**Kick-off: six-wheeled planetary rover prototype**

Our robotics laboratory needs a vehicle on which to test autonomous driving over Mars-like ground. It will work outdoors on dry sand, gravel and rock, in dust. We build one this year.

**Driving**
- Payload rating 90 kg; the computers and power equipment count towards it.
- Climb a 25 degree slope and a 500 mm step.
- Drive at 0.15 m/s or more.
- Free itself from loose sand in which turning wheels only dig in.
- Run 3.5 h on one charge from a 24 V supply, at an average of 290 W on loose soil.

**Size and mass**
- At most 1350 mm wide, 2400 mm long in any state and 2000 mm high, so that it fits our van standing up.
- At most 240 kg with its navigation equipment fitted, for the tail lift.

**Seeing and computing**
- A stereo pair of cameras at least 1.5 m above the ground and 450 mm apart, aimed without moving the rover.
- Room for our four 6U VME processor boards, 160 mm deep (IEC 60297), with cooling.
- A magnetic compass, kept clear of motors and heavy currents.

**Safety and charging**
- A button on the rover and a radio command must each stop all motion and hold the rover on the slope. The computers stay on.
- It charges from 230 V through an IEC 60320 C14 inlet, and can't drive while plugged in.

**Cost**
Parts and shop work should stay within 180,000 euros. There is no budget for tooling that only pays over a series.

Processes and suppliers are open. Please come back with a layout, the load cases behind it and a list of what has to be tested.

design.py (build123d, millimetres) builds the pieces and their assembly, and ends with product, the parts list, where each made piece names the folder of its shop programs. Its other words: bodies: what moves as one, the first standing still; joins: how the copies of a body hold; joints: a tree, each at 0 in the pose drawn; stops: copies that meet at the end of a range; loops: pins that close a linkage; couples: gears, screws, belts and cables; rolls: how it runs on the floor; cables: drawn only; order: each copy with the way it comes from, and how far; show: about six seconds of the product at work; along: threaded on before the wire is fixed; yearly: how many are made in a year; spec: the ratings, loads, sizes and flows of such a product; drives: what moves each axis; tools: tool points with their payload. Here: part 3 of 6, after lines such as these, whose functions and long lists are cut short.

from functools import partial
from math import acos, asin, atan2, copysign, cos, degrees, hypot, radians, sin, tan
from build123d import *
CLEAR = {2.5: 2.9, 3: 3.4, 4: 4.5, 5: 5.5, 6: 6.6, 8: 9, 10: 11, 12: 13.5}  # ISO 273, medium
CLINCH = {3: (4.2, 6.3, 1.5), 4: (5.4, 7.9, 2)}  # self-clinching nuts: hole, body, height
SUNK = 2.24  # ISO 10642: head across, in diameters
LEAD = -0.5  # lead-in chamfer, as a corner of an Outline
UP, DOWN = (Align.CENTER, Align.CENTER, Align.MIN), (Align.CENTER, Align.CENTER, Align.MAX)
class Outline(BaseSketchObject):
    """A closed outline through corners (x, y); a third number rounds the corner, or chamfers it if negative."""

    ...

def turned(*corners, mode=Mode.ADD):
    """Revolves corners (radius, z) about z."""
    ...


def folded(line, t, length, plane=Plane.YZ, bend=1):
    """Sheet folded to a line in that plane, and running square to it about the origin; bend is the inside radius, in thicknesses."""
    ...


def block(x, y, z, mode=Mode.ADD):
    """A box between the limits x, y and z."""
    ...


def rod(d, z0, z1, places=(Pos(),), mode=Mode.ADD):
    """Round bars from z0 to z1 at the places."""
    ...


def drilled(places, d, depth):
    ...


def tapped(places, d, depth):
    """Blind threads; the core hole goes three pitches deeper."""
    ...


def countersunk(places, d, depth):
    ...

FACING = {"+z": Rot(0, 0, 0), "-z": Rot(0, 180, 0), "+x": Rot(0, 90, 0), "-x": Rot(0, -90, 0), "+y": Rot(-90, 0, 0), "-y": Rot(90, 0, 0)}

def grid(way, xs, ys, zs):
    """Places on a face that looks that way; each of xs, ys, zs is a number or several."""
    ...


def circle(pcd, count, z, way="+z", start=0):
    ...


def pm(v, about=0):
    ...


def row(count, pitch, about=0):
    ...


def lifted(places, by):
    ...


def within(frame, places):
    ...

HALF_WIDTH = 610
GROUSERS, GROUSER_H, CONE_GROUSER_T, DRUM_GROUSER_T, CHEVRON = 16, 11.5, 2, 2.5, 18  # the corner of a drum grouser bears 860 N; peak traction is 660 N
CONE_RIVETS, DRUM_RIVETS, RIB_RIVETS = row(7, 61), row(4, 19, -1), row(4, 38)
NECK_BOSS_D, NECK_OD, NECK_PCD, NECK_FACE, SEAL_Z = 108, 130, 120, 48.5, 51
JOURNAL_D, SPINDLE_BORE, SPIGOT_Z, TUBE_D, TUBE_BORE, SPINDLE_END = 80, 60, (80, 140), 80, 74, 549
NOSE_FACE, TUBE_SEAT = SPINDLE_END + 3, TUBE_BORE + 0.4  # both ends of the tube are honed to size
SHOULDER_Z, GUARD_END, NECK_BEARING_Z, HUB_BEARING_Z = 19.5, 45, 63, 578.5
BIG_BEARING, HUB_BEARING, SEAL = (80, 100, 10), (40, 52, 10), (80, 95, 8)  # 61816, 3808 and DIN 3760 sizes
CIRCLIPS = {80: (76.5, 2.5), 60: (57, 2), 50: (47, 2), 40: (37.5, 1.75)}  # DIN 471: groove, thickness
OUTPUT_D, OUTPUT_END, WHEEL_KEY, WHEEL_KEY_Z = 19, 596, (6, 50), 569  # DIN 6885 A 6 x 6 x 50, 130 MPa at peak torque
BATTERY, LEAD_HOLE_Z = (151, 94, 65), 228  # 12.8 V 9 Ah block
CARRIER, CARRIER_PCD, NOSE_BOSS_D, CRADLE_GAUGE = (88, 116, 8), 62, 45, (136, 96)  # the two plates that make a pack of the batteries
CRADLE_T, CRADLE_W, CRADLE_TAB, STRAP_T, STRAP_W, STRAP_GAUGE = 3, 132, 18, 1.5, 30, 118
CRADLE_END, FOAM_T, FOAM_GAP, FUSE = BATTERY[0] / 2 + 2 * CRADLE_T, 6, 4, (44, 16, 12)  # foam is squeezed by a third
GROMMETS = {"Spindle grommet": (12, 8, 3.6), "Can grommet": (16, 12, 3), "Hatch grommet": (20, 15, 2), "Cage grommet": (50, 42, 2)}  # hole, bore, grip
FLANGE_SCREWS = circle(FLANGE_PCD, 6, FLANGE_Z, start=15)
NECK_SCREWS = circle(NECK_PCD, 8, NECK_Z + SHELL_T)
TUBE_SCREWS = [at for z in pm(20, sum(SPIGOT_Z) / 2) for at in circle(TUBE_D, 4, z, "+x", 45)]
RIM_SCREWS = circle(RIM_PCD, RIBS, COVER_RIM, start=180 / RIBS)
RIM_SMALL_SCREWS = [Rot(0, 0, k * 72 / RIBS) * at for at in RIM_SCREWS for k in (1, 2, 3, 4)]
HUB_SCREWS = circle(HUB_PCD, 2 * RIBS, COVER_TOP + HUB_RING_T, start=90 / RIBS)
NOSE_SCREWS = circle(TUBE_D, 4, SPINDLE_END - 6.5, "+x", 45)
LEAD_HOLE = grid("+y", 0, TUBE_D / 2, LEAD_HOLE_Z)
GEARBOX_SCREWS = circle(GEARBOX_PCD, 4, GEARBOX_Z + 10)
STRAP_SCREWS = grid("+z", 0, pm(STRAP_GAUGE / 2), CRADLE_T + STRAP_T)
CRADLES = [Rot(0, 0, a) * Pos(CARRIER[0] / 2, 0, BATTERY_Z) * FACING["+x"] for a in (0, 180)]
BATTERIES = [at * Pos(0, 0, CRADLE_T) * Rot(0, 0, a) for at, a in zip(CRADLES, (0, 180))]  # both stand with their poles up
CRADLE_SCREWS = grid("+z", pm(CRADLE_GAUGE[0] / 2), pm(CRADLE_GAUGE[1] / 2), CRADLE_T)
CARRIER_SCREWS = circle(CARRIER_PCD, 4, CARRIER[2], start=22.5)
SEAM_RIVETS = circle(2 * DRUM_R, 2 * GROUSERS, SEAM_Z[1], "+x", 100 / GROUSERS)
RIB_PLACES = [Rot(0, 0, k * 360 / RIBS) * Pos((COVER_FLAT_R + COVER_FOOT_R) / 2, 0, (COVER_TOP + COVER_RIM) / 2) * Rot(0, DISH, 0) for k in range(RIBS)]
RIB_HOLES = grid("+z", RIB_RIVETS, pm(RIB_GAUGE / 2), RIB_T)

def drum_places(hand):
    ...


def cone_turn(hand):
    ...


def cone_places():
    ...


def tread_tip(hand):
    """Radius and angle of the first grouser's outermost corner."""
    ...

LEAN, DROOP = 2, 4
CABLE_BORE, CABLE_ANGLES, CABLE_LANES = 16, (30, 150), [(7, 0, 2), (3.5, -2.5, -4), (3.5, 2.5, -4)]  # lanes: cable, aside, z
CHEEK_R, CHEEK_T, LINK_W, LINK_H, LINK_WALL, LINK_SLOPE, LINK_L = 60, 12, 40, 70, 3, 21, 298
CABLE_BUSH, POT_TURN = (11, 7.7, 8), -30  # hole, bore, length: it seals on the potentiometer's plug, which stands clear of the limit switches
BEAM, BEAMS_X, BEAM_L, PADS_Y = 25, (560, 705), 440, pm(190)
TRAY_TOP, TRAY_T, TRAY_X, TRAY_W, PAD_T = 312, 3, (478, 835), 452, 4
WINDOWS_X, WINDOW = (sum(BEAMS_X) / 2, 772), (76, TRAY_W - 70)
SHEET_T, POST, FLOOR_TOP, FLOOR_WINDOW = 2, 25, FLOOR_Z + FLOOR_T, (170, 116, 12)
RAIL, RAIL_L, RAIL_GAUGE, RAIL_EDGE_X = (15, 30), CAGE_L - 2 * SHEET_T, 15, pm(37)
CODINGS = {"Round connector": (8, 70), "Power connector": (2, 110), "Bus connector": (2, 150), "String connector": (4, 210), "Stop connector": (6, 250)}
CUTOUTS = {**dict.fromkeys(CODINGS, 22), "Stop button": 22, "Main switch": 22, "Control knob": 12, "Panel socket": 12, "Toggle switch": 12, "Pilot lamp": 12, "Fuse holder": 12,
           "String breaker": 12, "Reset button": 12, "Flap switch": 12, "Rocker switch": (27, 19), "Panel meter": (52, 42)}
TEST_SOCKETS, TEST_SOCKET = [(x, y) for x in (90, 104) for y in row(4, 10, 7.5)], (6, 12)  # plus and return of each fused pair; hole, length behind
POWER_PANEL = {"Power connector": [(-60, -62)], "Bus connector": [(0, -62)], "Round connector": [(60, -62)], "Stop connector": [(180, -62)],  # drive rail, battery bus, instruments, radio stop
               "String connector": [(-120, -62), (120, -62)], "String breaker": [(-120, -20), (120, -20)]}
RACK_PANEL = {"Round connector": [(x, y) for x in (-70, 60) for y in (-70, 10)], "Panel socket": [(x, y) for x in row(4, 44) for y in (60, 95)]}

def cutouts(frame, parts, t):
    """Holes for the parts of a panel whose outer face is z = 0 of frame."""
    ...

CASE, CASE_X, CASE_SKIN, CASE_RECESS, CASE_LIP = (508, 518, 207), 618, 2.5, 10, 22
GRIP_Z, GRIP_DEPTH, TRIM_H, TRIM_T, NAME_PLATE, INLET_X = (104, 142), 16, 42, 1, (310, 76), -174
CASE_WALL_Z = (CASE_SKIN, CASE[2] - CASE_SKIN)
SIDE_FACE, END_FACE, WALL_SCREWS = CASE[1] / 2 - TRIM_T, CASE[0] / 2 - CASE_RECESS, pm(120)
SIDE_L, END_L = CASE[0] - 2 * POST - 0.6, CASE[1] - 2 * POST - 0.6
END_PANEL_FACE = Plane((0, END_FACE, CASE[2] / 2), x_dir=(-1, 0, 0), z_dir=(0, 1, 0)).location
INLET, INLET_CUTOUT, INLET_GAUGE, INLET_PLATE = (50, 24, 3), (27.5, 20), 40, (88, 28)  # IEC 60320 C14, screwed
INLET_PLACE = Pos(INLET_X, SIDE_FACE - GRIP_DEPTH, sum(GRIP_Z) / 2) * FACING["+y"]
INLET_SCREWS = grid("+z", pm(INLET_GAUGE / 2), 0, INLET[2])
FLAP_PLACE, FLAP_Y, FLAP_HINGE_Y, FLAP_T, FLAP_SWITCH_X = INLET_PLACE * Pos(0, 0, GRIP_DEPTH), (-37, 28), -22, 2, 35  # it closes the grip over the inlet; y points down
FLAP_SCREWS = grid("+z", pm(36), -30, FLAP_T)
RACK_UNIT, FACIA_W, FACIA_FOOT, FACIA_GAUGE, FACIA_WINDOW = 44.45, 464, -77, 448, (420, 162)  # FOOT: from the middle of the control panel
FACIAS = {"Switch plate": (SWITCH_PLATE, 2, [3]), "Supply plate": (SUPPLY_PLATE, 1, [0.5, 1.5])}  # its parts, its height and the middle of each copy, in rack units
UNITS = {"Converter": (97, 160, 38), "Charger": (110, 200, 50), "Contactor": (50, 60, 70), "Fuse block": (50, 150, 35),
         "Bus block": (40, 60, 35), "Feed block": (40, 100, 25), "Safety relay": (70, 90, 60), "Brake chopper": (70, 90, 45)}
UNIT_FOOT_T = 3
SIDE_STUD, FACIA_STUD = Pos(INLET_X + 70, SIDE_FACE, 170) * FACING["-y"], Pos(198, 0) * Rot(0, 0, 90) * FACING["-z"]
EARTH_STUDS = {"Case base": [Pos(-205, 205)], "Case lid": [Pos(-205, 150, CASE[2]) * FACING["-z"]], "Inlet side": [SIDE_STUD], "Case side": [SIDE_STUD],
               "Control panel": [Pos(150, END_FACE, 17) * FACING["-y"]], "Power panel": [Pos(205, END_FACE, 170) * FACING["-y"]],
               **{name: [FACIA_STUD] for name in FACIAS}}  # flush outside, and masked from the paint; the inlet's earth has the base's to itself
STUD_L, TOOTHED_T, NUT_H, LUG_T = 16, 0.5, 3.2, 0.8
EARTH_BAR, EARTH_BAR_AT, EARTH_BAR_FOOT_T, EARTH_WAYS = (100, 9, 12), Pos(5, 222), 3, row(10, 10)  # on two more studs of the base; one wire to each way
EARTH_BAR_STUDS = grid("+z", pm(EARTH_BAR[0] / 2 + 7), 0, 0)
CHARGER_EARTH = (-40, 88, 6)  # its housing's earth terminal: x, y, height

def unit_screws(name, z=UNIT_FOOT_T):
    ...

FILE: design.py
def make_case_post():
    with BuildPart() as post:
        block(pm(POST / 2), pm(POST / 2), CASE_WALL_Z)
        tapped(grid("-z", 0, 0, CASE_WALL_Z[0]) + grid("+z", 0, 0, CASE_WALL_Z[1]), 3, 8)
    return post.part


def lip_screws(face):
    return grid("-z", WALL_SCREWS, face - 14, CASE_WALL_Z[0]) + grid("+z", WALL_SCREWS, face - 14, CASE_WALL_Z[1])


def case_wall(face, length, stud, grip=()):
    folded([(face - CASE_LIP, CASE_WALL_Z[0]), (face, CASE_WALL_Z[0]), *grip, (face, CASE_WALL_Z[1]), (face - CASE_LIP, CASE_WALL_Z[1])], SHEET_T, length)
    drilled(lip_screws(face), CLINCH[3][0], SHEET_T)
    rod(4, 0, SHEET_T, [stud], Mode.SUBTRACT)


GRIP = [(SIDE_FACE, GRIP_Z[0]), (SIDE_FACE - GRIP_DEPTH, GRIP_Z[0]), (SIDE_FACE - GRIP_DEPTH, GRIP_Z[1]), (SIDE_FACE, GRIP_Z[1])]


def inlet_cutout(face, hole, t):
    with BuildSketch(Plane(face)) as window:
        RectangleRounded(*INLET_CUTOUT, 2)
    extrude(window.sketch, amount=-t, mode=Mode.SUBTRACT)
    drilled(within(face, lifted(INLET_SCREWS, -INLET[2])), hole, t)
    drilled([face * Pos(FLAP_SWITCH_X, 0)], CUTOUTS["Flap switch"] + 0.3, t)


def make_inlet_plate():
    with BuildPart() as plate:
        Box(*INLET_PLATE, TRIM_T, align=UP)
        inlet_cutout(Pos(0, 0, TRIM_T), CLEAR[3], TRIM_T)
    return plate.part


def make_case_side():
    with BuildPart() as side:
        case_wall(SIDE_FACE, SIDE_L, SIDE_STUD, GRIP)
    return side.part


def make_inlet_side():
    with BuildPart() as side:
        case_wall(SIDE_FACE, SIDE_L, SIDE_STUD, GRIP)
        inlet_cutout(INLET_PLACE, CLINCH[3][0], SHEET_T)
        drilled(within(FLAP_PLACE, lifted(FLAP_SCREWS, -FLAP_T)), CLINCH[3][0], SHEET_T)
    return side.part


def facia_places(name):
    return [END_PANEL_FACE * Pos(0, FACIA_FOOT + middle * RACK_UNIT, SHEET_T) for middle in FACIAS[name][2]]


def facia_screws(name):
    return grid("+z", pm(FACIA_GAUGE / 2), pm(FACIAS[name][1] * 15.9), 0)


def facia(name):
    """A plate on the control panel; its outer face is z = 0."""
    parts, units, _ = FACIAS[name]
    with BuildPart() as plate:
        Box(FACIA_W, units * RACK_UNIT - 0.8, SHEET_T, align=DOWN)
        drilled(facia_screws(name), CLEAR[4], SHEET_T)
        cutouts(Pos(), parts, SHEET_T)
        rod(4, 0, SHEET_T, [FACIA_STUD], Mode.SUBTRACT)
    return plate.part


def make_switch_plate():
    return facia("Switch plate")


def make_supply_plate():
    with BuildPart() as plate:
        add(facia("Supply plate"))
        drilled(grid("+z", (-53, -15, 83), -4, 0), 3, SHEET_T)
    return plate.part


def make_control_panel():
    with BuildPart() as panel:
        case_wall(END_FACE, END_L, *EARTH_STUDS["Control panel"])
        with BuildSketch(Plane(END_PANEL_FACE)):
            with Locations((0, FACIA_FOOT + 4)):
                RectangleRounded(*FACIA_WINDOW, 3, align=(Align.CENTER, Align.MIN))
        extrude(amount=-SHEET_T, mode=Mode.SUBTRACT)
        drilled([plate * at for name in FACIAS for plate in facia_places(name) for at in facia_screws(name)], CLINCH[4][0], 2 * SHEET_T)
    return panel.part


def make_power_panel():
    with BuildPart() as panel:
        case_wall(END_FACE, END_L, *EARTH_STUDS["Power panel"])
        cutouts(END_PANEL_FACE, POWER_PANEL, SHEET_T)
    return panel.part


def plain_sheet(length, width):
    with BuildPart() as sheet:
        Box(length, width, TRIM_T, align=UP)
    return sheet.part


def make_trim_strip():
    return plain_sheet(SIDE_L, TRIM_H)


def make_ribbed_strip():
    with BuildPart() as strip:
        Box(SIDE_L, TRIM_H, TRIM_T, align=UP)
        with Locations(*grid("+z", 0, row(10, 4), TRIM_T)):
            Box(SIDE_L, 2, TRIM_T, mode=Mode.SUBTRACT)
    return strip.part


def make_name_plate():
    return plain_sheet(*NAME_PLATE)


def make_inlet_flap():  # sprung shut onto its switch; any plug holds it open
    half = INLET_PLATE[0] / 2
    with BuildPart() as flap:
        block(pm(half), FLAP_Y, (0, FLAP_T))
        rod(3, -half, half, grid("+x", 0, FLAP_HINGE_Y, FLAP_T))
        drilled(FLAP_SCREWS, CLEAR[3], FLAP_T)
    return flap.part


def make_mains_inlet():  # IEC 60320-1 sheet C14; its flange stands on z = 0
    length, width, t = INLET
    pins = [(-7, -2), (7, -2), (0, 2)]  # line and neutral 14 apart, earth 4 aside
    with BuildPart() as inlet:
        with BuildSketch():
            half = [(15, -width / 2, 3), (length / 2, -5, 3), (length / 2, 5, 3), (15, width / 2, 3)]
            Outline(*half, *[(-x, y, r) for x, y, r in half[::-1]])
        extrude(amount=t)
        with BuildSketch():
            RectangleRounded(INLET_CUTOUT[0] - 0.4, INLET_CUTOUT[1] - 0.4, 2)
        extrude(amount=-16)
        with BuildSketch(Plane.XY.offset(t)):
            half = [(12.25, -8.25, 3), (12.25, 3.25), (7.25, 8.25)]
            Outline(*half, *[(-c[0], *c[1:]) for c in half[::-1]])
        extrude(amount=-17, mode=Mode.SUBTRACT)
        for x, y in pins:
            block(pm(1, x), pm(2, y), (t - 17, t - (2 if x == 0 else 5)))
            block(pm(0.4, x), pm(2.4, y), (-24, -16))
        countersunk(INLET_SCREWS, 3, t)
    return inlet.part


def power_unit(name):
    length, width, height = UNITS[name]
    with BuildPart() as unit:
        Box(length, width, height, align=UP)
        Box(20, width + 28, UNIT_FOOT_T, align=UP)
        drilled(unit_screws(name), CLEAR[4], UNIT_FOOT_T)
    return unit.part


def make_charger():
    x, y, height = CHARGER_EARTH
    with BuildPart() as charger:
        add(power_unit("Charger"))
        rod(9, 0, height, [Pos(x, y, UNITS["Charger"][2])])
    return charger.part


def make_earth_bar():
    length, width, height = EARTH_BAR
    with BuildPart() as bar:
        Box(*EARTH_BAR, align=UP)
        Box(length + 24, width, EARTH_BAR_FOOT_T, align=UP)
        rod(6, 0, 3, grid("+z", EARTH_WAYS, 0, height))
        drilled(grid("-y", EARTH_WAYS, -width / 2, height / 2), 4, width - 2)
        drilled(lifted(EARTH_BAR_STUDS, EARTH_BAR_FOOT_T), CLEAR[4], EARTH_BAR_FOOT_T)
    return bar.part


# ---------------------------------------------------------------- rear rack, 19 inch and 7U: x outward, z up from its underside
RACK, RACK_X, RACK_LIP, RACK_LID, EAR_Y, EAR_L = (348, 442, 314), 658, 20, (360, 452, 3), 241.3, 44
FAN, FILTER_T, FAN_GAUGE, FANS_Y, FANS_Z, FAN_PANEL_Z, HATCH_Z = (120, 25), 5, 105, row(3, 133), 245, (108, 310), (4.5, 107)
BACK_SCREWS_X, BACK_SCREWS_Z = 12 - RACK[0] / 2, ((130, 285), (25, 85))
CARD_FACE, CARD_DEPTH, CARD, CARD_GAUGE, CARD_PANEL_H, SLOT_PITCH = 162, 175.6, (160, 1.6, 233.35), 255.85, 262, 20.32  # IEC 60297 and VME: 6U, 160 deep
RACK_RAILS_X, RACK_RAILS_Z = (CARD_FACE - RAIL[0] / 2, CARD_FACE - CARD_DEPTH + RAIL[0] / 2), pm(137.5, RACK[2] / 2)
CARDS_Y, CARD_W, BLANK_Y, BLANK_SCREWS_Y, CARD_ASIDE = row(4, 2 * SLOT_PITCH, -134.5), 2 * SLOT_PITCH - 0.34, (-52, 216), (-40, 82, 204), -6.4
RAIL_TOP, GUIDE_W, GUIDE_PEG = RACK_RAILS_Z[0] + RAIL[1] / 2, 8, (3, 4)
RACK_TOP = RACK[2] + FOAM_GAP + RACK_LID[2]
HANDLE_Y, HANDLE_GAUGE, HANDLE_REACH = 233, 250, 44
STRAPS_X, BELT_W, BELT_T, SIDE_SHEET, SIDE_SHEET_AT = (-145, 78), 20, 1.2, (228, 200), (14, 142)
RADIO, RADIO_AT, RADIO_PLUG, AERIAL_L, SHIELD, SHIELD_T, SHIELD_AT = (37, 80, 135), (25, -150), 18, 316, (35, 113, 151), 4, (-130, -111)
RACK_CONVERTER_AT, HATCH_SPOTS, RADIO_PADS_Z = (-95, 0), [(20, 55), (196, 72), (196, 38)], ((4, 30), (101, 127))
RECEIVER, RECEIVER_AT, RECEIVER_TAIL = (74, 46, 22), (-87, 272), 50
RECEIVER_PLUG = Pos(-RECEIVER[0] / 2, -12, 13) * FACING["-x"]
SIDE_VENT, SIDE_VENT_AT, RACK_RIVETS_X, RACK_RIVET_EDGE, HATCH_RIVETS_Y = (4, 6.5, 7, 8), (-127, 140), row(8, 37, -9.5), 12, row(4, 135)  # vent: hole, pitch, counts

RACK_LID_SCREWS = grid("+z", row(4, 75), pm(RACK[1] / 2 - 12), RACK_TOP)
FAN_SCREWS = [at for y in FANS_Y for at in grid("-x", -RACK[0] / 2, pm(FAN_GAUGE / 2, y), pm(FAN_GAUGE / 2, FANS_Z))]
HATCH_HOLES = [Pos(-RACK[0] / 2, y, z) * FACING["-x"] for y, z in HATCH_SPOTS]
RADIO_SCREWS = grid("-z", RADIO_AT[0], pm(25, RADIO_AT[1]), RACK_TOP - RACK_LID[2])
SHIELD_SCREWS = grid("+z", SHIELD_AT[0] + 22, pm(36, SHIELD_AT[1]), RACK_TOP + SHIELD_T)


def rack_sides(xs, zs, y=RACK[1] / 2):
    return grid("+y", xs, y, zs) + grid("-y", xs, -y, zs)


RAIL_SCREWS_Z = [z for about in RACK_RAILS_Z for z in pm(RAIL_GAUGE / 2, about)]
RACK_RIVETS = rack_sides(RACK_RIVETS_X, (RACK_RIVET_EDGE, RACK[2] - RACK_RIVET_EDGE)) + rack_sides((13, 46), RECEIVER_AT[1])  # walls, floor and lips are folded in one
HATCH_RIVETS = grid("-x", -RACK[0] / 2, HATCH_RIVETS_Y, HATCH_Z[1] - RACK_RIVET_EDGE)


def make_rack_body():
    y, top = RACK[1] / 2, RACK[2]
    with BuildPart() as body:
        folded([(RACK_LIP - y, top), (-y, top), (-y, 0), (y, 0), (y, top), (y - RACK_LIP, top)], SHEET_T, RACK[0])
        drilled(rack_sides(BACK_SCREWS_X, sum(BACK_SCREWS_Z, ())) + rack_sides(RACK_RAILS_X, RAIL_SCREWS_Z), CLEAR[4], SHEET_T)
        drilled(lifted(RACK_LID_SCREWS, top - RACK_TOP), CLINCH[4][0], SHEET_T)
        drilled(RACK_RIVETS, 3.1, SHEET_T)
        drilled(rack_sides(-34, 261), 4.5, SHEET_T)
        hole, pitch, across, up = SIDE_VENT
        drilled(rack_sides(row(across, pitch, SIDE_VENT_AT[0]), row(up, pitch, SIDE_VENT_AT[1])), hole, SHEET_T)
        with BuildSketch():  # the fans' outlet, over a window of the tray
            with Locations((WINDOWS_X[1] - RACK_X, 0)):
                with GridLocations(1, 9, 1, 40):
                    Rectangle(WINDOW[0] - 10, 5)
        extrude(amount=SHEET_T, mode=Mode.SUBTRACT)
        drilled(within(Pos(*RACK_CONVERTER_AT), unit_screws("Converter", SHEET_T)), CLEAR[4], SHEET_T)
        drilled(grid("+z", [x - RACK_X for x in BEAMS_X], PADS_Y, SHEET_T), CLEAR[6], SHEET_T)
    return body.part


def rack_back(zs, screws_z):
    x, y = -RACK[0] / 2, RACK[1] / 2 - SHEET_T
    folded([(x + RACK_LIP, y), (x, y), (x, -y), (x + RACK_LIP, -y)], SHEET_T, zs[1] - zs[0], Plane.XY.offset(sum(zs) / 2))
    drilled(rack_sides(BACK_SCREWS_X, screws_z, y), CLINCH[4][0], SHEET_T)


def make_fan_panel():
    with BuildPart() as panel:
        rack_back(FAN_PANEL_Z, BACK_SCREWS_Z[0])
        with BuildSketch(Plane.YZ.offset(-RACK[0] / 2)):
            with Locations(*[(y, FANS_Z) for y in FANS_Y]):
                with GridLocations(7.5, 56, 12, 2):
                    Rectangle(5, 53)
                with GridLocations(97.5, 47, 2, 2):
                    Rectangle(5, 44)
        extrude(amount=SHEET_T, mode=Mode.SUBTRACT)
        drilled(FAN_SCREWS + grid("-x", -RACK[0] / 2, -178, 135), CLEAR[4], SHEET_T)
    return panel.part


def make_supply_hatch():
    with BuildPart() as hatch:
        rack_back(HATCH_Z, BACK_SCREWS_Z[1])
        drilled(HATCH_HOLES, GROMMETS["Hatch grommet"][0], SHEET_T)
        drilled(HATCH_RIVETS, 3.1, SHEET_T)
    return hatch.part


def make_rack_rail():
    half = RACK[1] / 2 - SHEET_T
    with BuildPart() as rail:
        Box(RAIL[0], 2 * half, RAIL[1])
        drilled(grid("+x", RAIL[0] / 2, [*CARDS_Y, *BLANK_SCREWS_Y], RACK[2] / 2 - CARD_GAUGE / 2 - RACK_RAILS_Z[0]), 2.5, RAIL[0])
        drilled(grid("+z", 0, [y + CARD_ASIDE for y in CARDS_Y], RAIL[1] / 2), GUIDE_PEG[0], GUIDE_PEG[1] + 1)
        tapped(rack_sides(0, pm(RAIL_GAUGE / 2), half), 4, 11)
    return rail.part


def make_card_guide():  # its pegs are pressed into reamed holes
    floor = RACK[2] / 2 - CARD[2] / 2 - 0.2 - RAIL_TOP
    with BuildPart() as guide:
        block(pm((CARD_DEPTH - 5) / 2), pm(GUIDE_W / 2), (0, floor + 2.5))
        block(pm(CARD_DEPTH / 2), pm(1), (floor, floor + 3), Mode.SUBTRACT)
        rod(GUIDE_PEG[0] + 0.05, -GUIDE_PEG[1], 0, grid("+z", pm((CARD_DEPTH - RAIL[0]) / 2), 0, 0))
    return guide.part


BLANK_FACE = Plane((CARD_FACE + SHEET_T, sum(BLANK_Y) / 2, RACK[2] / 2), x_dir=(0, 1, 0), z_dir=(1, 0, 0)).location


def card_screws(ys, x=CARD_FACE + SHEET_T):
    return grid("+x", x, ys, pm(CARD_GAUGE / 2, RACK[2] / 2))


def make_rack_panel():
    with BuildPart() as panel:
        block((CARD_FACE, CARD_FACE + SHEET_T), BLANK_Y, pm(CARD_PANEL_H / 2 + 2, RACK[2] / 2))
        drilled(card_screws(BLANK_SCREWS_Y), CLEAR[2.5], SHEET_T)
        cutouts(BLANK_FACE, RACK_PANEL, SHEET_T)
    return panel.part


def make_rack_ear():
    x, y = RACK[0] / 2 + SHEET_T, RACK[1] / 2
    with BuildPart() as ear:
        folded([(x, EAR_Y), (x, y), (x - EAR_L, y)][::-1], SHEET_T, RACK[2], Plane.XY)
        drilled(grid("+y", RACK_RAILS_X[0], y + SHEET_T, [z - RACK[2] / 2 for z in RAIL_SCREWS_Z]), CLEAR[4], SHEET_T)
        drilled(grid("+x", x, HANDLE_Y, pm(HANDLE_GAUGE / 2)), CLEAR[5], SHEET_T)
    return ear.part


def make_rack_handle():
    with BuildPart() as handle:
        with BuildLine(Plane.XZ):
            FilletPolyline((0, -HANDLE_GAUGE / 2), (HANDLE_REACH, -HANDLE_GAUGE / 2), (HANDLE_REACH, HANDLE_GAUGE / 2), (0, HANDLE_GAUGE / 2), radius=15)
        with BuildSketch(Plane.YZ):
            with Locations((0, -HANDLE_GAUGE / 2)):
                Circle(5)
        sweep()
        tapped(grid("-x", 0, 0, pm(HANDLE_GAUGE / 2)), 5, 11)
    return handle.part


def make_rack_gasket():  # a cushion, as cut; the lid squeezes it down to its spacers
    with BuildPart() as gasket:
        with BuildSketch(Plane.XY.offset(RACK[2])):
            RectangleRounded(*RACK_LID[:2], 8)
            RectangleRounded(RACK_LID[0] - 40, RACK_LID[1] - 54, 8, mode=Mode.SUBTRACT)
        extrude(amount=FOAM_T)
        drilled(RACK_LID_SCREWS, 8.5, FOAM_GAP + RACK_LID[2])
    return gasket.part


def make_rack_lid():
    with BuildPart() as lid:
        with BuildSketch(Plane.XY.offset(RACK_TOP)):
            RectangleRounded(*RACK_LID[:2], 8)
        extrude(amount=-RACK_LID[2])
        countersunk(RACK_LID_SCREWS, 4, RACK_LID[2])
        drilled(RADIO_SCREWS, CLEAR[4], RACK_LID[2])
        drilled(SHIELD_SCREWS, CLINCH[4][0], SHIELD_T + RACK_LID[2])
    return lid.part


def make_upright_plate():
    with BuildPart() as plate:
        folded([(0, SHIELD[2]), (0, 0), (SHIELD[0], 0)], SHIELD_T, SHIELD[1], Plane.XZ)
        drilled(within(Pos(*SHIELD_AT, RACK_TOP).inverse(), SHIELD_SCREWS), CLEAR[4], SHIELD_T)
    return plate.part


def make_side_sheet():
    return plain_sheet(*SIDE_SHEET)


def make_fan_filter():  # between the panel and the fan
    with BuildPart() as mat:
        with BuildSketch():
            RectangleRounded(FAN[0], FAN[0], 6)
        extrude(amount=FILTER_T)
        drilled(grid("+z", pm(FAN_GAUGE / 2), pm(FAN_GAUGE / 2), FILTER_T), CLEAR[4], FILTER_T)
    return mat.part


def make_fan():
    with BuildPart() as fan:
        with BuildSketch():
            RectangleRounded(FAN[0], FAN[0], 6)
            Circle(FAN[0] / 2 - 3, mode=Mode.SUBTRACT)
            Circle(22)
            with PolarLocations(38, 7):
                Rectangle(40, 20)
        extrude(amount=FAN[1])
        drilled(grid("+z", pm(FAN_GAUGE / 2), pm(FAN_GAUGE / 2), FAN[1]), 4, FAN[1])
    return fan.part


BACKPLANE_X, BACKPLANE_T, SOCKET = CARD_FACE - CARD_DEPTH, 3.2, (11.5, 8.5, 85)  # DIN 41612 type C
BACKPLANE_SCREWS = grid("-x", BACKPLANE_X - BACKPLANE_T, CARDS_Y, pm(CARD_GAUGE / 2, RACK[2] / 2))
SOCKETS_Z, SOCKET_ASIDE = pm(133.35 / 2, RACK[2] / 2), CARD_ASIDE + 6.4


def make_backplane():
    with BuildPart() as plane:
        block((BACKPLANE_X - BACKPLANE_T, BACKPLANE_X), (CARDS_Y[0] - 15, CARDS_Y[-1] + 15), pm(CARD_PANEL_H / 2, RACK[2] / 2))
        with Locations(*grid("+z", BACKPLANE_X + SOCKET[0] / 2, [y + SOCKET_ASIDE for y in CARDS_Y], SOCKETS_Z)):
            Box(*SOCKET)
        drilled(BACKPLANE_SCREWS, CLEAR[2.5], BACKPLANE_T)
    return plane.part


def make_processor_board():  # VME 6U
    middle, back, mouth = RACK[2] / 2, CARD_FACE - 2.5 - CARD[0], BACKPLANE_X + 5
    with BuildPart() as card:
        block((CARD_FACE, CARD_FACE + SHEET_T), pm(CARD_W / 2), pm(CARD_PANEL_H / 2 + 2, middle))
        block((back, CARD_FACE), pm(CARD[1] / 2, CARD_ASIDE), pm(CARD[2] / 2, middle))
        for z in SOCKETS_Z:  # the plugs go over the backplane's sockets
            block((mouth, back + 9), pm(5.8, SOCKET_ASIDE), pm(44, z))
            block((mouth, BACKPLANE_X + SOCKET[0] + 0.5), pm(SOCKET[1] / 2 + 0.1, SOCKET_ASIDE), pm(SOCKET[2] / 2 + 0.1, z), Mode.SUBTRACT)
        with Locations(*grid("+z", (50, 110), CARD_ASIDE + 4.5, row(3, 70, middle))):
            Box(36, 8, 36)
        with Locations(*grid("+z", CARD_FACE + 9, 0, row(3, 70, middle))):
            Box(14, 15, 48)
        drilled(card_screws([0]), CLEAR[2.5], SHEET_T)
    return card.part


def make_radio():
    with BuildPart() as radio:
        Box(*RADIO, align=UP)
        fillet(radio.edges().filter_by(Axis.Z), 3)
        drilled(grid("-y", 5, -RADIO[1] / 2, 100), 6, 5)  # earphone socket
        for zs in RADIO_PADS_Z:
            block((-RADIO[0] / 2 - 3, 0), pm(RADIO[1] / 2 - 3), zs)
        rod(9, RADIO[2], RADIO[2] + 7, grid("+z", 0, pm(26), 0))  # knobs
        block((RADIO[0] / 2, RADIO[0] / 2 + RADIO_PLUG), pm(16), (8, 22))
        tapped(grid("-z", 0, pm(25), 0), 4, 9)
    return radio.part


def make_aerial():
    with BuildPart() as aerial:
        turned((0, 0), (5, 0), (5, 40), (2, 70), (1.5, AERIAL_L), (0, AERIAL_L))
    return aerial.part


def make_receiver():
    with BuildPart() as box:
        Box(*RECEIVER, align=UP)
        fillet(box.edges().filter_by(Axis.Z), 4)
        rod(12, 0, 14, [RECEIVER_PLUG])
        rod(7, 14, RECEIVER_TAIL, [RECEIVER_PLUG])
    return box.part

def make_lashing_strap():
    y, low = RACK_LID[1] / 2, -PAD_T - TRAY_T
    with BuildPart() as strap:
        with BuildSketch(Plane.YZ):
            with Locations((0, (RACK_TOP + low) / 2)):
                RectangleRounded(2 * (y + BELT_T), RACK_TOP - low + 2 * BELT_T, BELT_T)
                Rectangle(2 * y, RACK_TOP - low, mode=Mode.SUBTRACT)
        extrude(amount=BELT_W / 2, both=True)
        block(pm(14), (-y - 12, -y), (30, 70))  # cam buckle
        with BuildSketch(Plane.XZ.offset(y + 6)):  # the loose end
            with Locations(Pos(0, 44) * Rot(0, 0, -25)):
                Rectangle(65, BELT_W, align=(Align.MIN, Align.CENTER))
        extrude(amount=BELT_T)
    return strap.part


# ---------------------------------------------------------------- standard parts
HEADS = {2.5: (4.5, 2), 3: (5.5, 2.5), 4: (7, 3), 5: (8.5, 4), 6: (10, 5), 8: (13, 6), 10: (16, 8), 12: (18, 10)}  # ISO 4762: head, key
BUTTONS = {3: (5.7, 2), 4: (7.6, 2.5), 5: (9.5, 3), 6: (10.5, 4)}  # ISO 7380: head, key


def screw(d, length, head, key, top):
    with BuildPart() as part:
        turned((0, -length), (d / 2, -length, -min(0.12 * d, 0.6)), *head, (0, top))
        with BuildSketch(Plane.XY.offset(top)):
            RegularPolygon(key / 2, 6, major_radius=False)
        extrude(amount=-0.4 * d, mode=Mode.SUBTRACT)
    return part.part


def cap_screw(d, length):
    r = HEADS[d][0] / 2
    return screw(d, length, [(d / 2, 0), (r, 0), (r, d, -0.1 * d)], HEADS[d][1], d)


def button_screw(d, length):
    r = BUTTONS[d][0] / 2
    return screw(d, length, [(d / 2, 0), (r, 0), (r, 0.08 * d), (0.8 * r, 0.32 * d), (0.48 * r, 0.55 * d)], BUTTONS[d][1], 0.55 * d)


def sunk_screw(d, length):
    return screw(d, length, [(d / 2, (1 - SUNK) * d / 2), (SUNK * d / 2, 0)], 0.62 * d, 0)


def rivet(d, grip):
    """A solid rivet as set."""
    r, h = 0.875 * d, 0.6 * d
    with BuildPart() as part:
        turned((0, -grip - h), (0.45 * r, -grip - h), (r, -grip), (d / 2, -grip), (d / 2, 0), (r, 0), (0.45 * r, h), (0, h))
    return part.part


def ring(bore, outside, z0, z1, lead=0):
    with BuildPart() as part:
        turned((bore / 2, z0), (outside / 2, z0, -lead), (outside / 2, z1, -lead), (bore / 2, z1))
    return part.part


def nut(d, flats, height):
    with BuildPart() as part:
        with BuildSketch():
            RegularPolygon(flats / 2, 6, major_radius=False)
            Circle(d / 2, mode=Mode.SUBTRACT)
        extrude(amount=height)
    return part.part


def inner_ring(d, outside, width):
    land = d / 2 + 0.15 * (outside - d)
    with BuildPart() as part:
        turned((d / 2, 0, -0.3), (land, 0), (land, width), (d / 2, width, -0.3))
    return part.part


def outer_ring(d, outside, width):
    """With its balls and seals."""
    lip, land = d / 2 + 0.15 * (outside - d) + 0.02, d / 2 + 0.35 * (outside - d)
    with BuildPart() as part:
        turned((lip, 0.5), (land, 0.5), (land, 0), (outside / 2, 0, -0.3), (outside / 2, width, -0.3), (land, width), (land, width - 0.5), (lip, width - 0.5))
    return part.part


def circlip(bore, outside, t):
    with BuildPart() as part:
        turned((bore / 2, 0), (outside / 2, 0), (outside / 2, t), (bore / 2, t))
        block((0, outside), pm(2), (0, t), Mode.SUBTRACT)
    return part.part


def shaft_circlip(d):
    return circlip(CIRCLIPS[d][0], d + 0.06 * d + 4, CIRCLIPS[d][1])


def parallel_key(width, length):
    with BuildPart() as part:
        with BuildSketch(Plane.YZ):
            SlotOverall(length - 0.1, width, rotation=90)
        extrude(amount=width)
    return part.part


def make_lip_seal():
    r, out, w = SEAL[0] / 2, SEAL[1] / 2, SEAL[2]
    with BuildPart() as seal:
        turned((r + 2, 0), (out, 0), (out, w, LEAD), (out - 2, w), (out - 2, 2), (r + 3, 2), (r + 3, w - 0.5), (r + 2, w - 0.5), (r, 0.72 * w), (r + 2, 2))
    return seal.part


def make_earth_stud():  # its flush head and the groove that the sheet flows into lie within the sheet
    return ring(0, 4, 0, STUD_L)


def make_earth_lug():
    with BuildPart() as lug:
        rod(8, 0, LUG_T)
        block((0, 16), pm(2), (0, LUG_T))
        rod(4, 9, 16, grid("+x", 0, 0, 2))
        rod(4.3, 0, LUG_T, mode=Mode.SUBTRACT)
    return lug.part


def clinch_nut(d):
    shank, body, height = CLINCH[d]
    with BuildPart() as part:
        turned((d / 2, -0.9), (shank / 2, -0.9), (shank / 2, 0), (body / 2, 0), (body / 2, height), (d / 2, height))
    return part.part


TIES = {"Link tie": (LINK_W, LINK_H + 28, 5), "Mast tie": (POST, POST + 7, 1), "Tray tie": (59, 18, 0.5)}  # what each goes round: width, height, corner
LINK_TIES_X, MAST_TIE_Z, LOW_TIES_Z = (-155, -70), 1185, ((700, 820), (700,))  # LOW: on the left and on the right upright


def cable_tie(w, h, r):
    with BuildPart() as part:
        with BuildSketch():
            RectangleRounded(w + 2.6, h + 2.6, r + 1.3)
            RectangleRounded(w, h, r, mode=Mode.SUBTRACT)
        extrude(amount=2.4, both=True)
        block(pm(4), (-h / 2 - 6, -h / 2), pm(4))
    return part.part


def grommet(hole, bore, grip):
    r = hole / 2
    with BuildPart() as part:
        turned((bore / 2, -grip - 1.5), (r, -grip - 1.5), (r + 0.8, -grip), (r, -grip), (r, 0), (r + 2.5, 0), (r + 2.5, 1.5, 1), (bore / 2, 1.5))
    return part.part


def make_cable_bush():
    hole, bore, length = CABLE_BUSH
    r = hole / 2 + 0.05
    with BuildPart() as bush:
        turned((bore / 2, -length), (r, -length, LEAD), (r, 0), (r + 1.5, 0), (r + 1.5, 1.5, 1), (bore / 2, 1.5))
    return bush.part


def panel_part(name, *front, behind=22):
    """A part for a round cut-out: its thread points to -z from the panel's face, and front gives the corners above it."""
    r = CUTOUTS[name] / 2
    with BuildPart() as part:
        turned((0, -behind), (r, -behind, LEAD), (r, 0), *front, (0, front[-1][1]))
    return part.part


def connector(name):
    """With its plug, whose gland takes one cable of 14 or two of 7."""
    contacts, key = CODINGS[name]
    with BuildPart() as part:
        add(panel_part(name, (17, 0), (17, 3), (13, 3), (13, 10), (16, 10), (16, 28), (12, 32), (12, 48), (9.5, 56)))
        for angle, width in ((0, 4), (key, 2)):
            with Locations(Rot(0, 0, angle) * Pos(13, 0, 3)):
                Box(3, width, 7, align=UP)
        drilled(circle(15, contacts, -22, "-z", 90), 4.5 if contacts == 2 else 2.5, 4)
    return part.part


def make_stop_button():
    return panel_part("Stop button", (14.5, 0), (14.5, 7), (8, 7), (8, 12), (15, 12), (15, 21, 5))


def make_main_switch():
    with BuildPart() as switch:
        add(panel_part("Main switch", (18, 0), (18, 8, 2)))
        block(pm(5), pm(22), (8, 24))
    return switch.part


def make_control_knob():
    return panel_part("Control knob", (11, 0), (11, 3), (9, 4), (8, 22, 1))


def make_panel_socket():
    return panel_part("Panel socket", (12, 0), (12, 3), (7, 3), (7, 10))


def make_toggle_switch():
    return panel_part("Toggle switch", (9, 0), (9, 3), (6, 3), (6, 9), (2.5, 9), (3.5, 26, 2))


def make_pilot_lamp():
    return panel_part("Pilot lamp", (8, 0), (8, 3), (6, 3), (6, 10, 4))


def make_string_breaker():
    return panel_part("String breaker", (8, 0), (8, 3), (6, 3), (6, 10), (4, 10), (4, 18), (5.5, 18), (5.5, 24, 1))


def make_reset_button():
    return panel_part("Reset button", (8.5, 0), (8.5, 4), (5, 4), (5, 7, 1))


def make_flap_switch():  # its plunger reaches the closed flap
    return panel_part("Flap switch", (8, 0), (8, 4), (3, 4), (3, GRIP_DEPTH - TRIM_T))


def make_test_socket():
    r, length = TEST_SOCKET[0] / 2 - 0.1, TEST_SOCKET[1]
    with BuildPart() as socket:
        turned((0, -length), (r - 1, -length), (r, -SHEET_T - 3), (r + 0.5, -SHEET_T), (r, -SHEET_T), (r, 0), (4, 0), (4, 3, 1), (1, 3), (1, -8), (0, -8))
    return socket.part


def make_fuse_holder():
    return panel_part("Fuse holder", (8, 0), (8, 3), (6.5, 3), (6.5, 12, 1))


def snap_in(name, proud):
    w, h = CUTOUTS[name]
    with BuildPart() as part:
        Box(w + 4, h + 4, proud, align=UP)
        Box(w - 0.2, h - 0.2, 22, align=DOWN)
        block(pm(w / 2 + 0.5), pm(4), (-SHEET_T - 2, -SHEET_T))  # barbs
        block(pm(w / 2 - 2), pm(h / 2 - 2), (proud - 1, proud), Mode.SUBTRACT)
    return part.part


# ---------------------------------------------------------------- where each copy stands, on which body, and how it goes in
AXLE_Z, END_AXLE_Z, ROD_L = tread_tip(0)[0], tread_tip(1)[0], 173  # each wheel stands on a grouser
WHEELS = {"front": ((19, 1), (154, -1)), "middle": ((12, 0), (147, 0)), "rear": ((38, -1), (153, 1))}  # left, right: turn of the ribs, hand of the chevrons
DRUMS = {0: "Straight drum", 1: "Right hand drum", -1: "Left hand drum"}
MIDDLE = Pos(0, 0, AXLE_Z) * Rot(0, -LEAN, 0)
SECTIONS = {"rear": MIDDLE * Rot(0, DROOP, 0), "front": MIDDLE * Rot(0, 0, 180) * Rot(0, DROOP, 0)}
WHEEL_PEAK, WALK_PEAK = 140, 730  # N m, at 10.6 A and at 11.5 A
SIDEWAYS, FLIP = FACING["-y"], FACING["-z"]
SCREWS = {"Cap": "ISO4762", "Button": "ISO7380", "Sunk": "ISO10642"}
PLACES, BODIES, JOINS, ORDER, JOINTS, COUPLES, DRIVES, STOPS, LOOPS, FASTENERS, SPINDLES = {}, {"middle": []}, [], [], [], [], [], [], [], {}, {}


def point(frame, *xyz):
    return [round(v, 3) for v in (frame * Pos(*xyz)).position]


def way(frame, *xyz):
    return [round(v, 5) for v in (frame * Pos(*xyz)).position - frame.position]


def put(piece, body, place):
    PLACES.setdefault(piece, []).append(place)
    name = f"{piece}-{len(PLACES[piece])}"
    BODIES.setdefault(body, []).append(name)
    return name


def step(steps, names, frame=None, *moves):
    """A step of the order; moves lead from the place outward, in frame. A number is a move along its z."""
    moves = [way(frame, *(m if isinstance(m, tuple) else (0, 0, m))) for m in moves]
    entry = {"put": [names] if isinstance(names, str) else list(names)}
    if len(moves) == 1:
        entry.update({"from": [round(v, 5) for v in Vector(moves[0]).normalized()], "travel": round(Vector(moves[0]).length)})
    elif moves:
        entry["path"] = moves
    steps.append(entry)


def fit(steps, piece, body, place, *moves):
    name = put(piece, body, place)
    step(steps, name, place, *moves)
    return name


def fit_all(steps, piece, body, places, *moves):
    """Copies that go in along their own z; those that point alike make one step."""
    names, alike = [put(piece, body, at) for at in places], {}
    for name, at in zip(names, places):
        alike.setdefault(tuple(round(v, 3) for v in way(at, 0, 0, 1)), []).append((name, at))
    for members in alike.values():
        step(steps, [name for name, at in members], members[0][1], *moves)
    return names


def fasten(steps, kind, d, length, body, frame, places, *moves):
    """Cap screws are class 12.9, the others 10.9, in zinc flake, but of brass round the compass; all go in with medium threadlocker, as do the set screws."""
    FASTENERS[f"{kind} screw M{d}x{length}"] = {"bought": f"{SCREWS[kind]} M{d}x{length}", "finish": "zinc steel"}
    return fit_all(steps, f"{kind} screw M{d}x{length}", body, within(frame, places), *(moves or [length + 15]))


def group(steps, name, inner, frame, *moves):
    steps.append({"group": name, "steps": inner})
    step(steps, "@" + name, frame, *moves)


def join(how, one, *others):
    JOINS.extend([other, one, how] for other in others)


def pair(steps, unit, parts, place, *moves, inner=None):
    """The two rings of a bearing or potentiometer; parts gives the body and the seat of the outer one (None if it slides), then of the inner one."""
    halves = ("case", "rotor") if "otentiometer" in unit else ("outer ring", "inner ring")
    names = [put(f"{unit} {half}", body, at) for half, (body, seat), at in zip(halves, parts, (place, inner or place))]
    for name, (body, seat) in zip(names, parts):
        if seat:
            join("press", seat, name)
    step(steps, names, place, *moves)


def clip(steps, d, body, shaft, place, travel):
    join("snap", shaft, fit(steps, f"Circlip {d}", body, place, travel))


def clinch(steps, sheet, d, body, screws, grip, *moves):
    """Self-clinching nuts in the far face of a sheet, which lies grip under the screws' places."""
    join("press", sheet, *fit_all(steps, f"Clinch nut M{d}", body, [at * Pos(0, 0, -grip) * FLIP for at in screws], *(moves or [20])))


def bond(steps, piece, thick, sheet, body, place, studs, t):
    """Clinched studs; a nut draws each up on a toothed washer."""
    def lock(z):
        fit_all(steps, "Toothed washer", body, within(place, lifted(studs, z)), 60)
        fit_all(steps, "Nut", body, within(place, lifted(studs, z + TOOTHED_T)), 60)
        return z + TOOTHED_T + NUT_H
    join("press", sheet, *fit_all(steps, "Earth stud", body, within(place, studs), -25))
    z = lock(t)
    fit(steps, piece, body, place * Pos(0, 0, z), 60)
    lock(z + thick)


def earth(steps, name, sheet, body, frame, t):
    for at in within(frame, EARTH_STUDS[name]):
        bond(steps, "Earth lug", LUG_T, sheet, body, at, [Pos()], t)


def tie(piece, body, post, places):
    names = [put(piece, body, at) for at in places]
    ORDER.append({"put": names, "in_place": "tied"})
    join("tie", post, *names)


def hinge(name, on, moves, frame, **more):
    JOINTS.append({"name": name, "type": "hinge", "on": on, "moves": moves, "at": point(frame, 0, 0, 0), "axis": way(frame, 0, 0, 1), **more})


def mount_spindles(steps, axle, body, frame, plate, edge_r):
    for at in (frame, frame * FLIP):
        side = "left" if way(at, 0, 0, 1)[1] < 0 else "right"
        join("press", plate, fit(steps, "Cable seal", body, at * Rot(0, 0, CABLE_ANGLES[1]) * Pos(edge_r - 1, 0, 0) * FACING["+x"], 20, (-120, 0, 0)))
        SPINDLES[axle, side] = (fit(steps, "Spindle", body, at, 30), at, body)
        fasten(steps, "Sunk", 8, 25, body, at, FLANGE_SCREWS, 160)


def mount_wheel(axle, side):
    spindle, fixed, body = SPINDLES[axle, side]
    turn, hand = WHEELS[axle][side == "right"]
    wheel, rotor = f"{axle} {side} wheel", f"{axle} {side} rotor"
    level, steps = Pos(fixed.position) * SIDEWAYS * (FLIP if side == "right" else Pos()), []
    frame, tread = level * Rot(0, 0, turn), level * Rot(0, 0, -tread_tip(hand)[1])
    cone = tread * cone_turn(hand)
    neck = fit(steps, "Neck ring", wheel, cone)
    join("press", neck, fit(steps, "Lip seal", wheel, frame * Pos(0, 0, SEAL_Z), 40))
    pair(steps, "Bearing 61816", ((wheel, neck), (body, spindle)), frame * Pos(0, 0, NECK_BEARING_Z), 30)
    group(ORDER, f"{wheel} neck", steps, frame, 110)
    clip(ORDER, JOURNAL_D, body, spindle, fixed * Pos(0, 0, NECK_BEARING_Z + BIG_BEARING[2]), 80)
    tube = fit(ORDER, "Spindle tube", body, fixed, 80)
    fasten(ORDER, "Button", 5, 10, body, fixed, TUBE_SCREWS, 20, (-480, 0, 0))
    join("snap", tube, *fit_all(ORDER, "Spindle grommet", body, within(fixed, LEAD_HOLE), 15, (0, -400, 0)))

    steps = []
    gearbox, motor, *rest = [put(piece, body, fixed) for piece in ("Wheel gearbox", "Wheel motor", "Wheel brake", "Wheel encoder")]
    carrier, armature = put("Wheel planet carrier", wheel, frame), put("Wheel armature", rotor, fixed)
    step(steps, [gearbox, motor, *rest, carrier, armature])
    # keys and dowels are tight by their tolerance (P9, m6), and drawn at their nominal size
    join("press", carrier, fit(steps, "Wheel key", wheel, frame * Pos(OUTPUT_D / 2 - 0.6 * WHEEL_KEY[0], 0, WHEEL_KEY_Z), (45, 0, 0)))
    fit(steps, "Gearbox shim", body, fixed, 70)
    nose = fit(steps, "Spindle nose", body, fixed, 70)
    fasten(steps, "Cap", 5, 20, body, fixed, GEARBOX_SCREWS, 80)
    group(ORDER, f"{wheel} drive", steps, fixed, 320)
    fasten(ORDER, "Button", 6, 16, body, fixed, NOSE_SCREWS)

    steps, inner = [], []
    fit(steps, "Wheel cone", wheel, cone)
    drum = fit(inner, DRUMS[hand], wheel, tread)
    join("weld", drum, fit(inner, "Rim ring", wheel, frame, 20))  # TIG, under argon
    group(steps, drum, inner, frame, 30)
    join("stake", drum, *fit_all(steps, "Seam rivet", wheel, within(cone, SEAM_RIVETS), 30))  # solid rivets, upset from inside, in holes drilled through drum and skirt together
    for piece, places, rivet, holes in (("Cone grouser", within(cone, cone_places()), "Grouser rivet", grid("+z", CONE_RIVETS, 0, CONE_GROUSER_T)),
                                        ("Drum grouser", within(tread, drum_places(hand)), "Drum rivet", grid("+z", DRUM_RIVETS, 0, DRUM_GROUSER_T))):
        for at in places:
            join("stake", fit(steps, piece, wheel, at, 150), *fit_all(steps, rivet, wheel, within(at, holes), 150))
    group(ORDER, f"{wheel} shell", steps, frame, 560)
    fasten(ORDER, "Cap", 4, 8, wheel, cone, NECK_SCREWS, 540)

    steps, outer = [], fixed * Pos(0, 0, NOSE_FACE)  # the battery pack is built on the bench
    plate = fit(steps, "Carrier plate", body, outer)
    fit(steps, "Carrier ring", body, outer * Pos(0, 0, -CRADLE_GAUGE[0]), -20)
    for at in within(fixed, CRADLES):
        inner = []
        cradle = fit(inner, "Battery cradle", body, at)
        clinch(inner, cradle, 4, body, within(at, STRAP_SCREWS), STRAP_T + CRADLE_T)
        group(steps, cradle, inner, at, 20)
        fasten(steps, "Sunk", 4, 12, body, at, CRADLE_SCREWS)
    for at, battery in zip(within(fixed, CRADLES), within(fixed, BATTERIES)):
        fit(steps, "Battery", body, battery, 30)
        inner = []
        strap = fit(inner, "Battery strap", body, at * Pos(0, 0, CRADLE_T))
        join("glue", strap, fit(inner, "Battery pad", body, at * Pos(0, 0, CRADLE_T + BATTERY[2] + FOAM_GAP - FOAM_T), -80))
        group(steps, strap, inner, at, 90)
        fasten(steps, "Cap", 4, 8, body, at, STRAP_SCREWS, 90)
    join("glue", plate, fit(steps, "String fuse", body, outer, 30))
    group(ORDER, f"{wheel} batteries", steps, fixed, 210)
    fasten(ORDER, "Button", 5, 16, body, outer, CARRIER_SCREWS, 70)

    steps = []
    hub = fit(steps, "Hub", wheel, frame)
    pair(steps, "Bearing 3808", ((wheel, hub), (body, nose)), frame * Pos(0, 0, HUB_BEARING_Z), -30)
    group(ORDER, f"{wheel} hub", steps, frame, 40)
    fit(ORDER, "Drive flange", wheel, frame, 70)
    fit(ORDER, "Cover shim", wheel, frame, 20)
    steps = []
    cover = fit(steps, "Wheel cover", wheel, frame)
    for at in within(frame, RIB_PLACES):
        join("stake", fit(steps, "Cover rib", wheel, at, 60), *fit_all(steps, "Rib rivet", wheel, within(at, RIB_HOLES), 60))
        join("glue", cover, fit(steps, "Vent gauze", wheel, at, -40))
    group(ORDER, f"{wheel} cover", steps, frame, 70)
    fit(ORDER, "Hub ring", wheel, frame, 20)
    fasten(ORDER, "Button", 4, 20, wheel, frame, HUB_SCREWS)
    fasten(ORDER, "Button", 5, 10, wheel, frame, RIM_SCREWS, 80)
    fasten(ORDER, "Button", 3, 8, wheel, frame, RIM_SMALL_SCREWS, 80)
    fit(ORDER, "Centre cap", wheel, frame, 20)
    fasten(ORDER, "Sunk", 5, 25, wheel, frame, [Pos(0, 0, HALF_WIDTH)])

    axis = Pos(fixed.position) * SIDEWAYS
    hinge(wheel, body, wheel, axis)
    hinge(rotor, body, rotor, axis)
    COUPLES.append({"follows": rotor, "drive": wheel, "ratio": 614, "between": [armature, carrier], "unit": True})
    DRIVES.append({"joint": wheel, "by": [motor, armature], "rated": 62, "peak": WHEEL_PEAK, "speed": 49, "brake": True})  # 0.17 N m at 4.7 A and 5000 rpm, 614 to 1, 60 %; the brake holds 150 N m
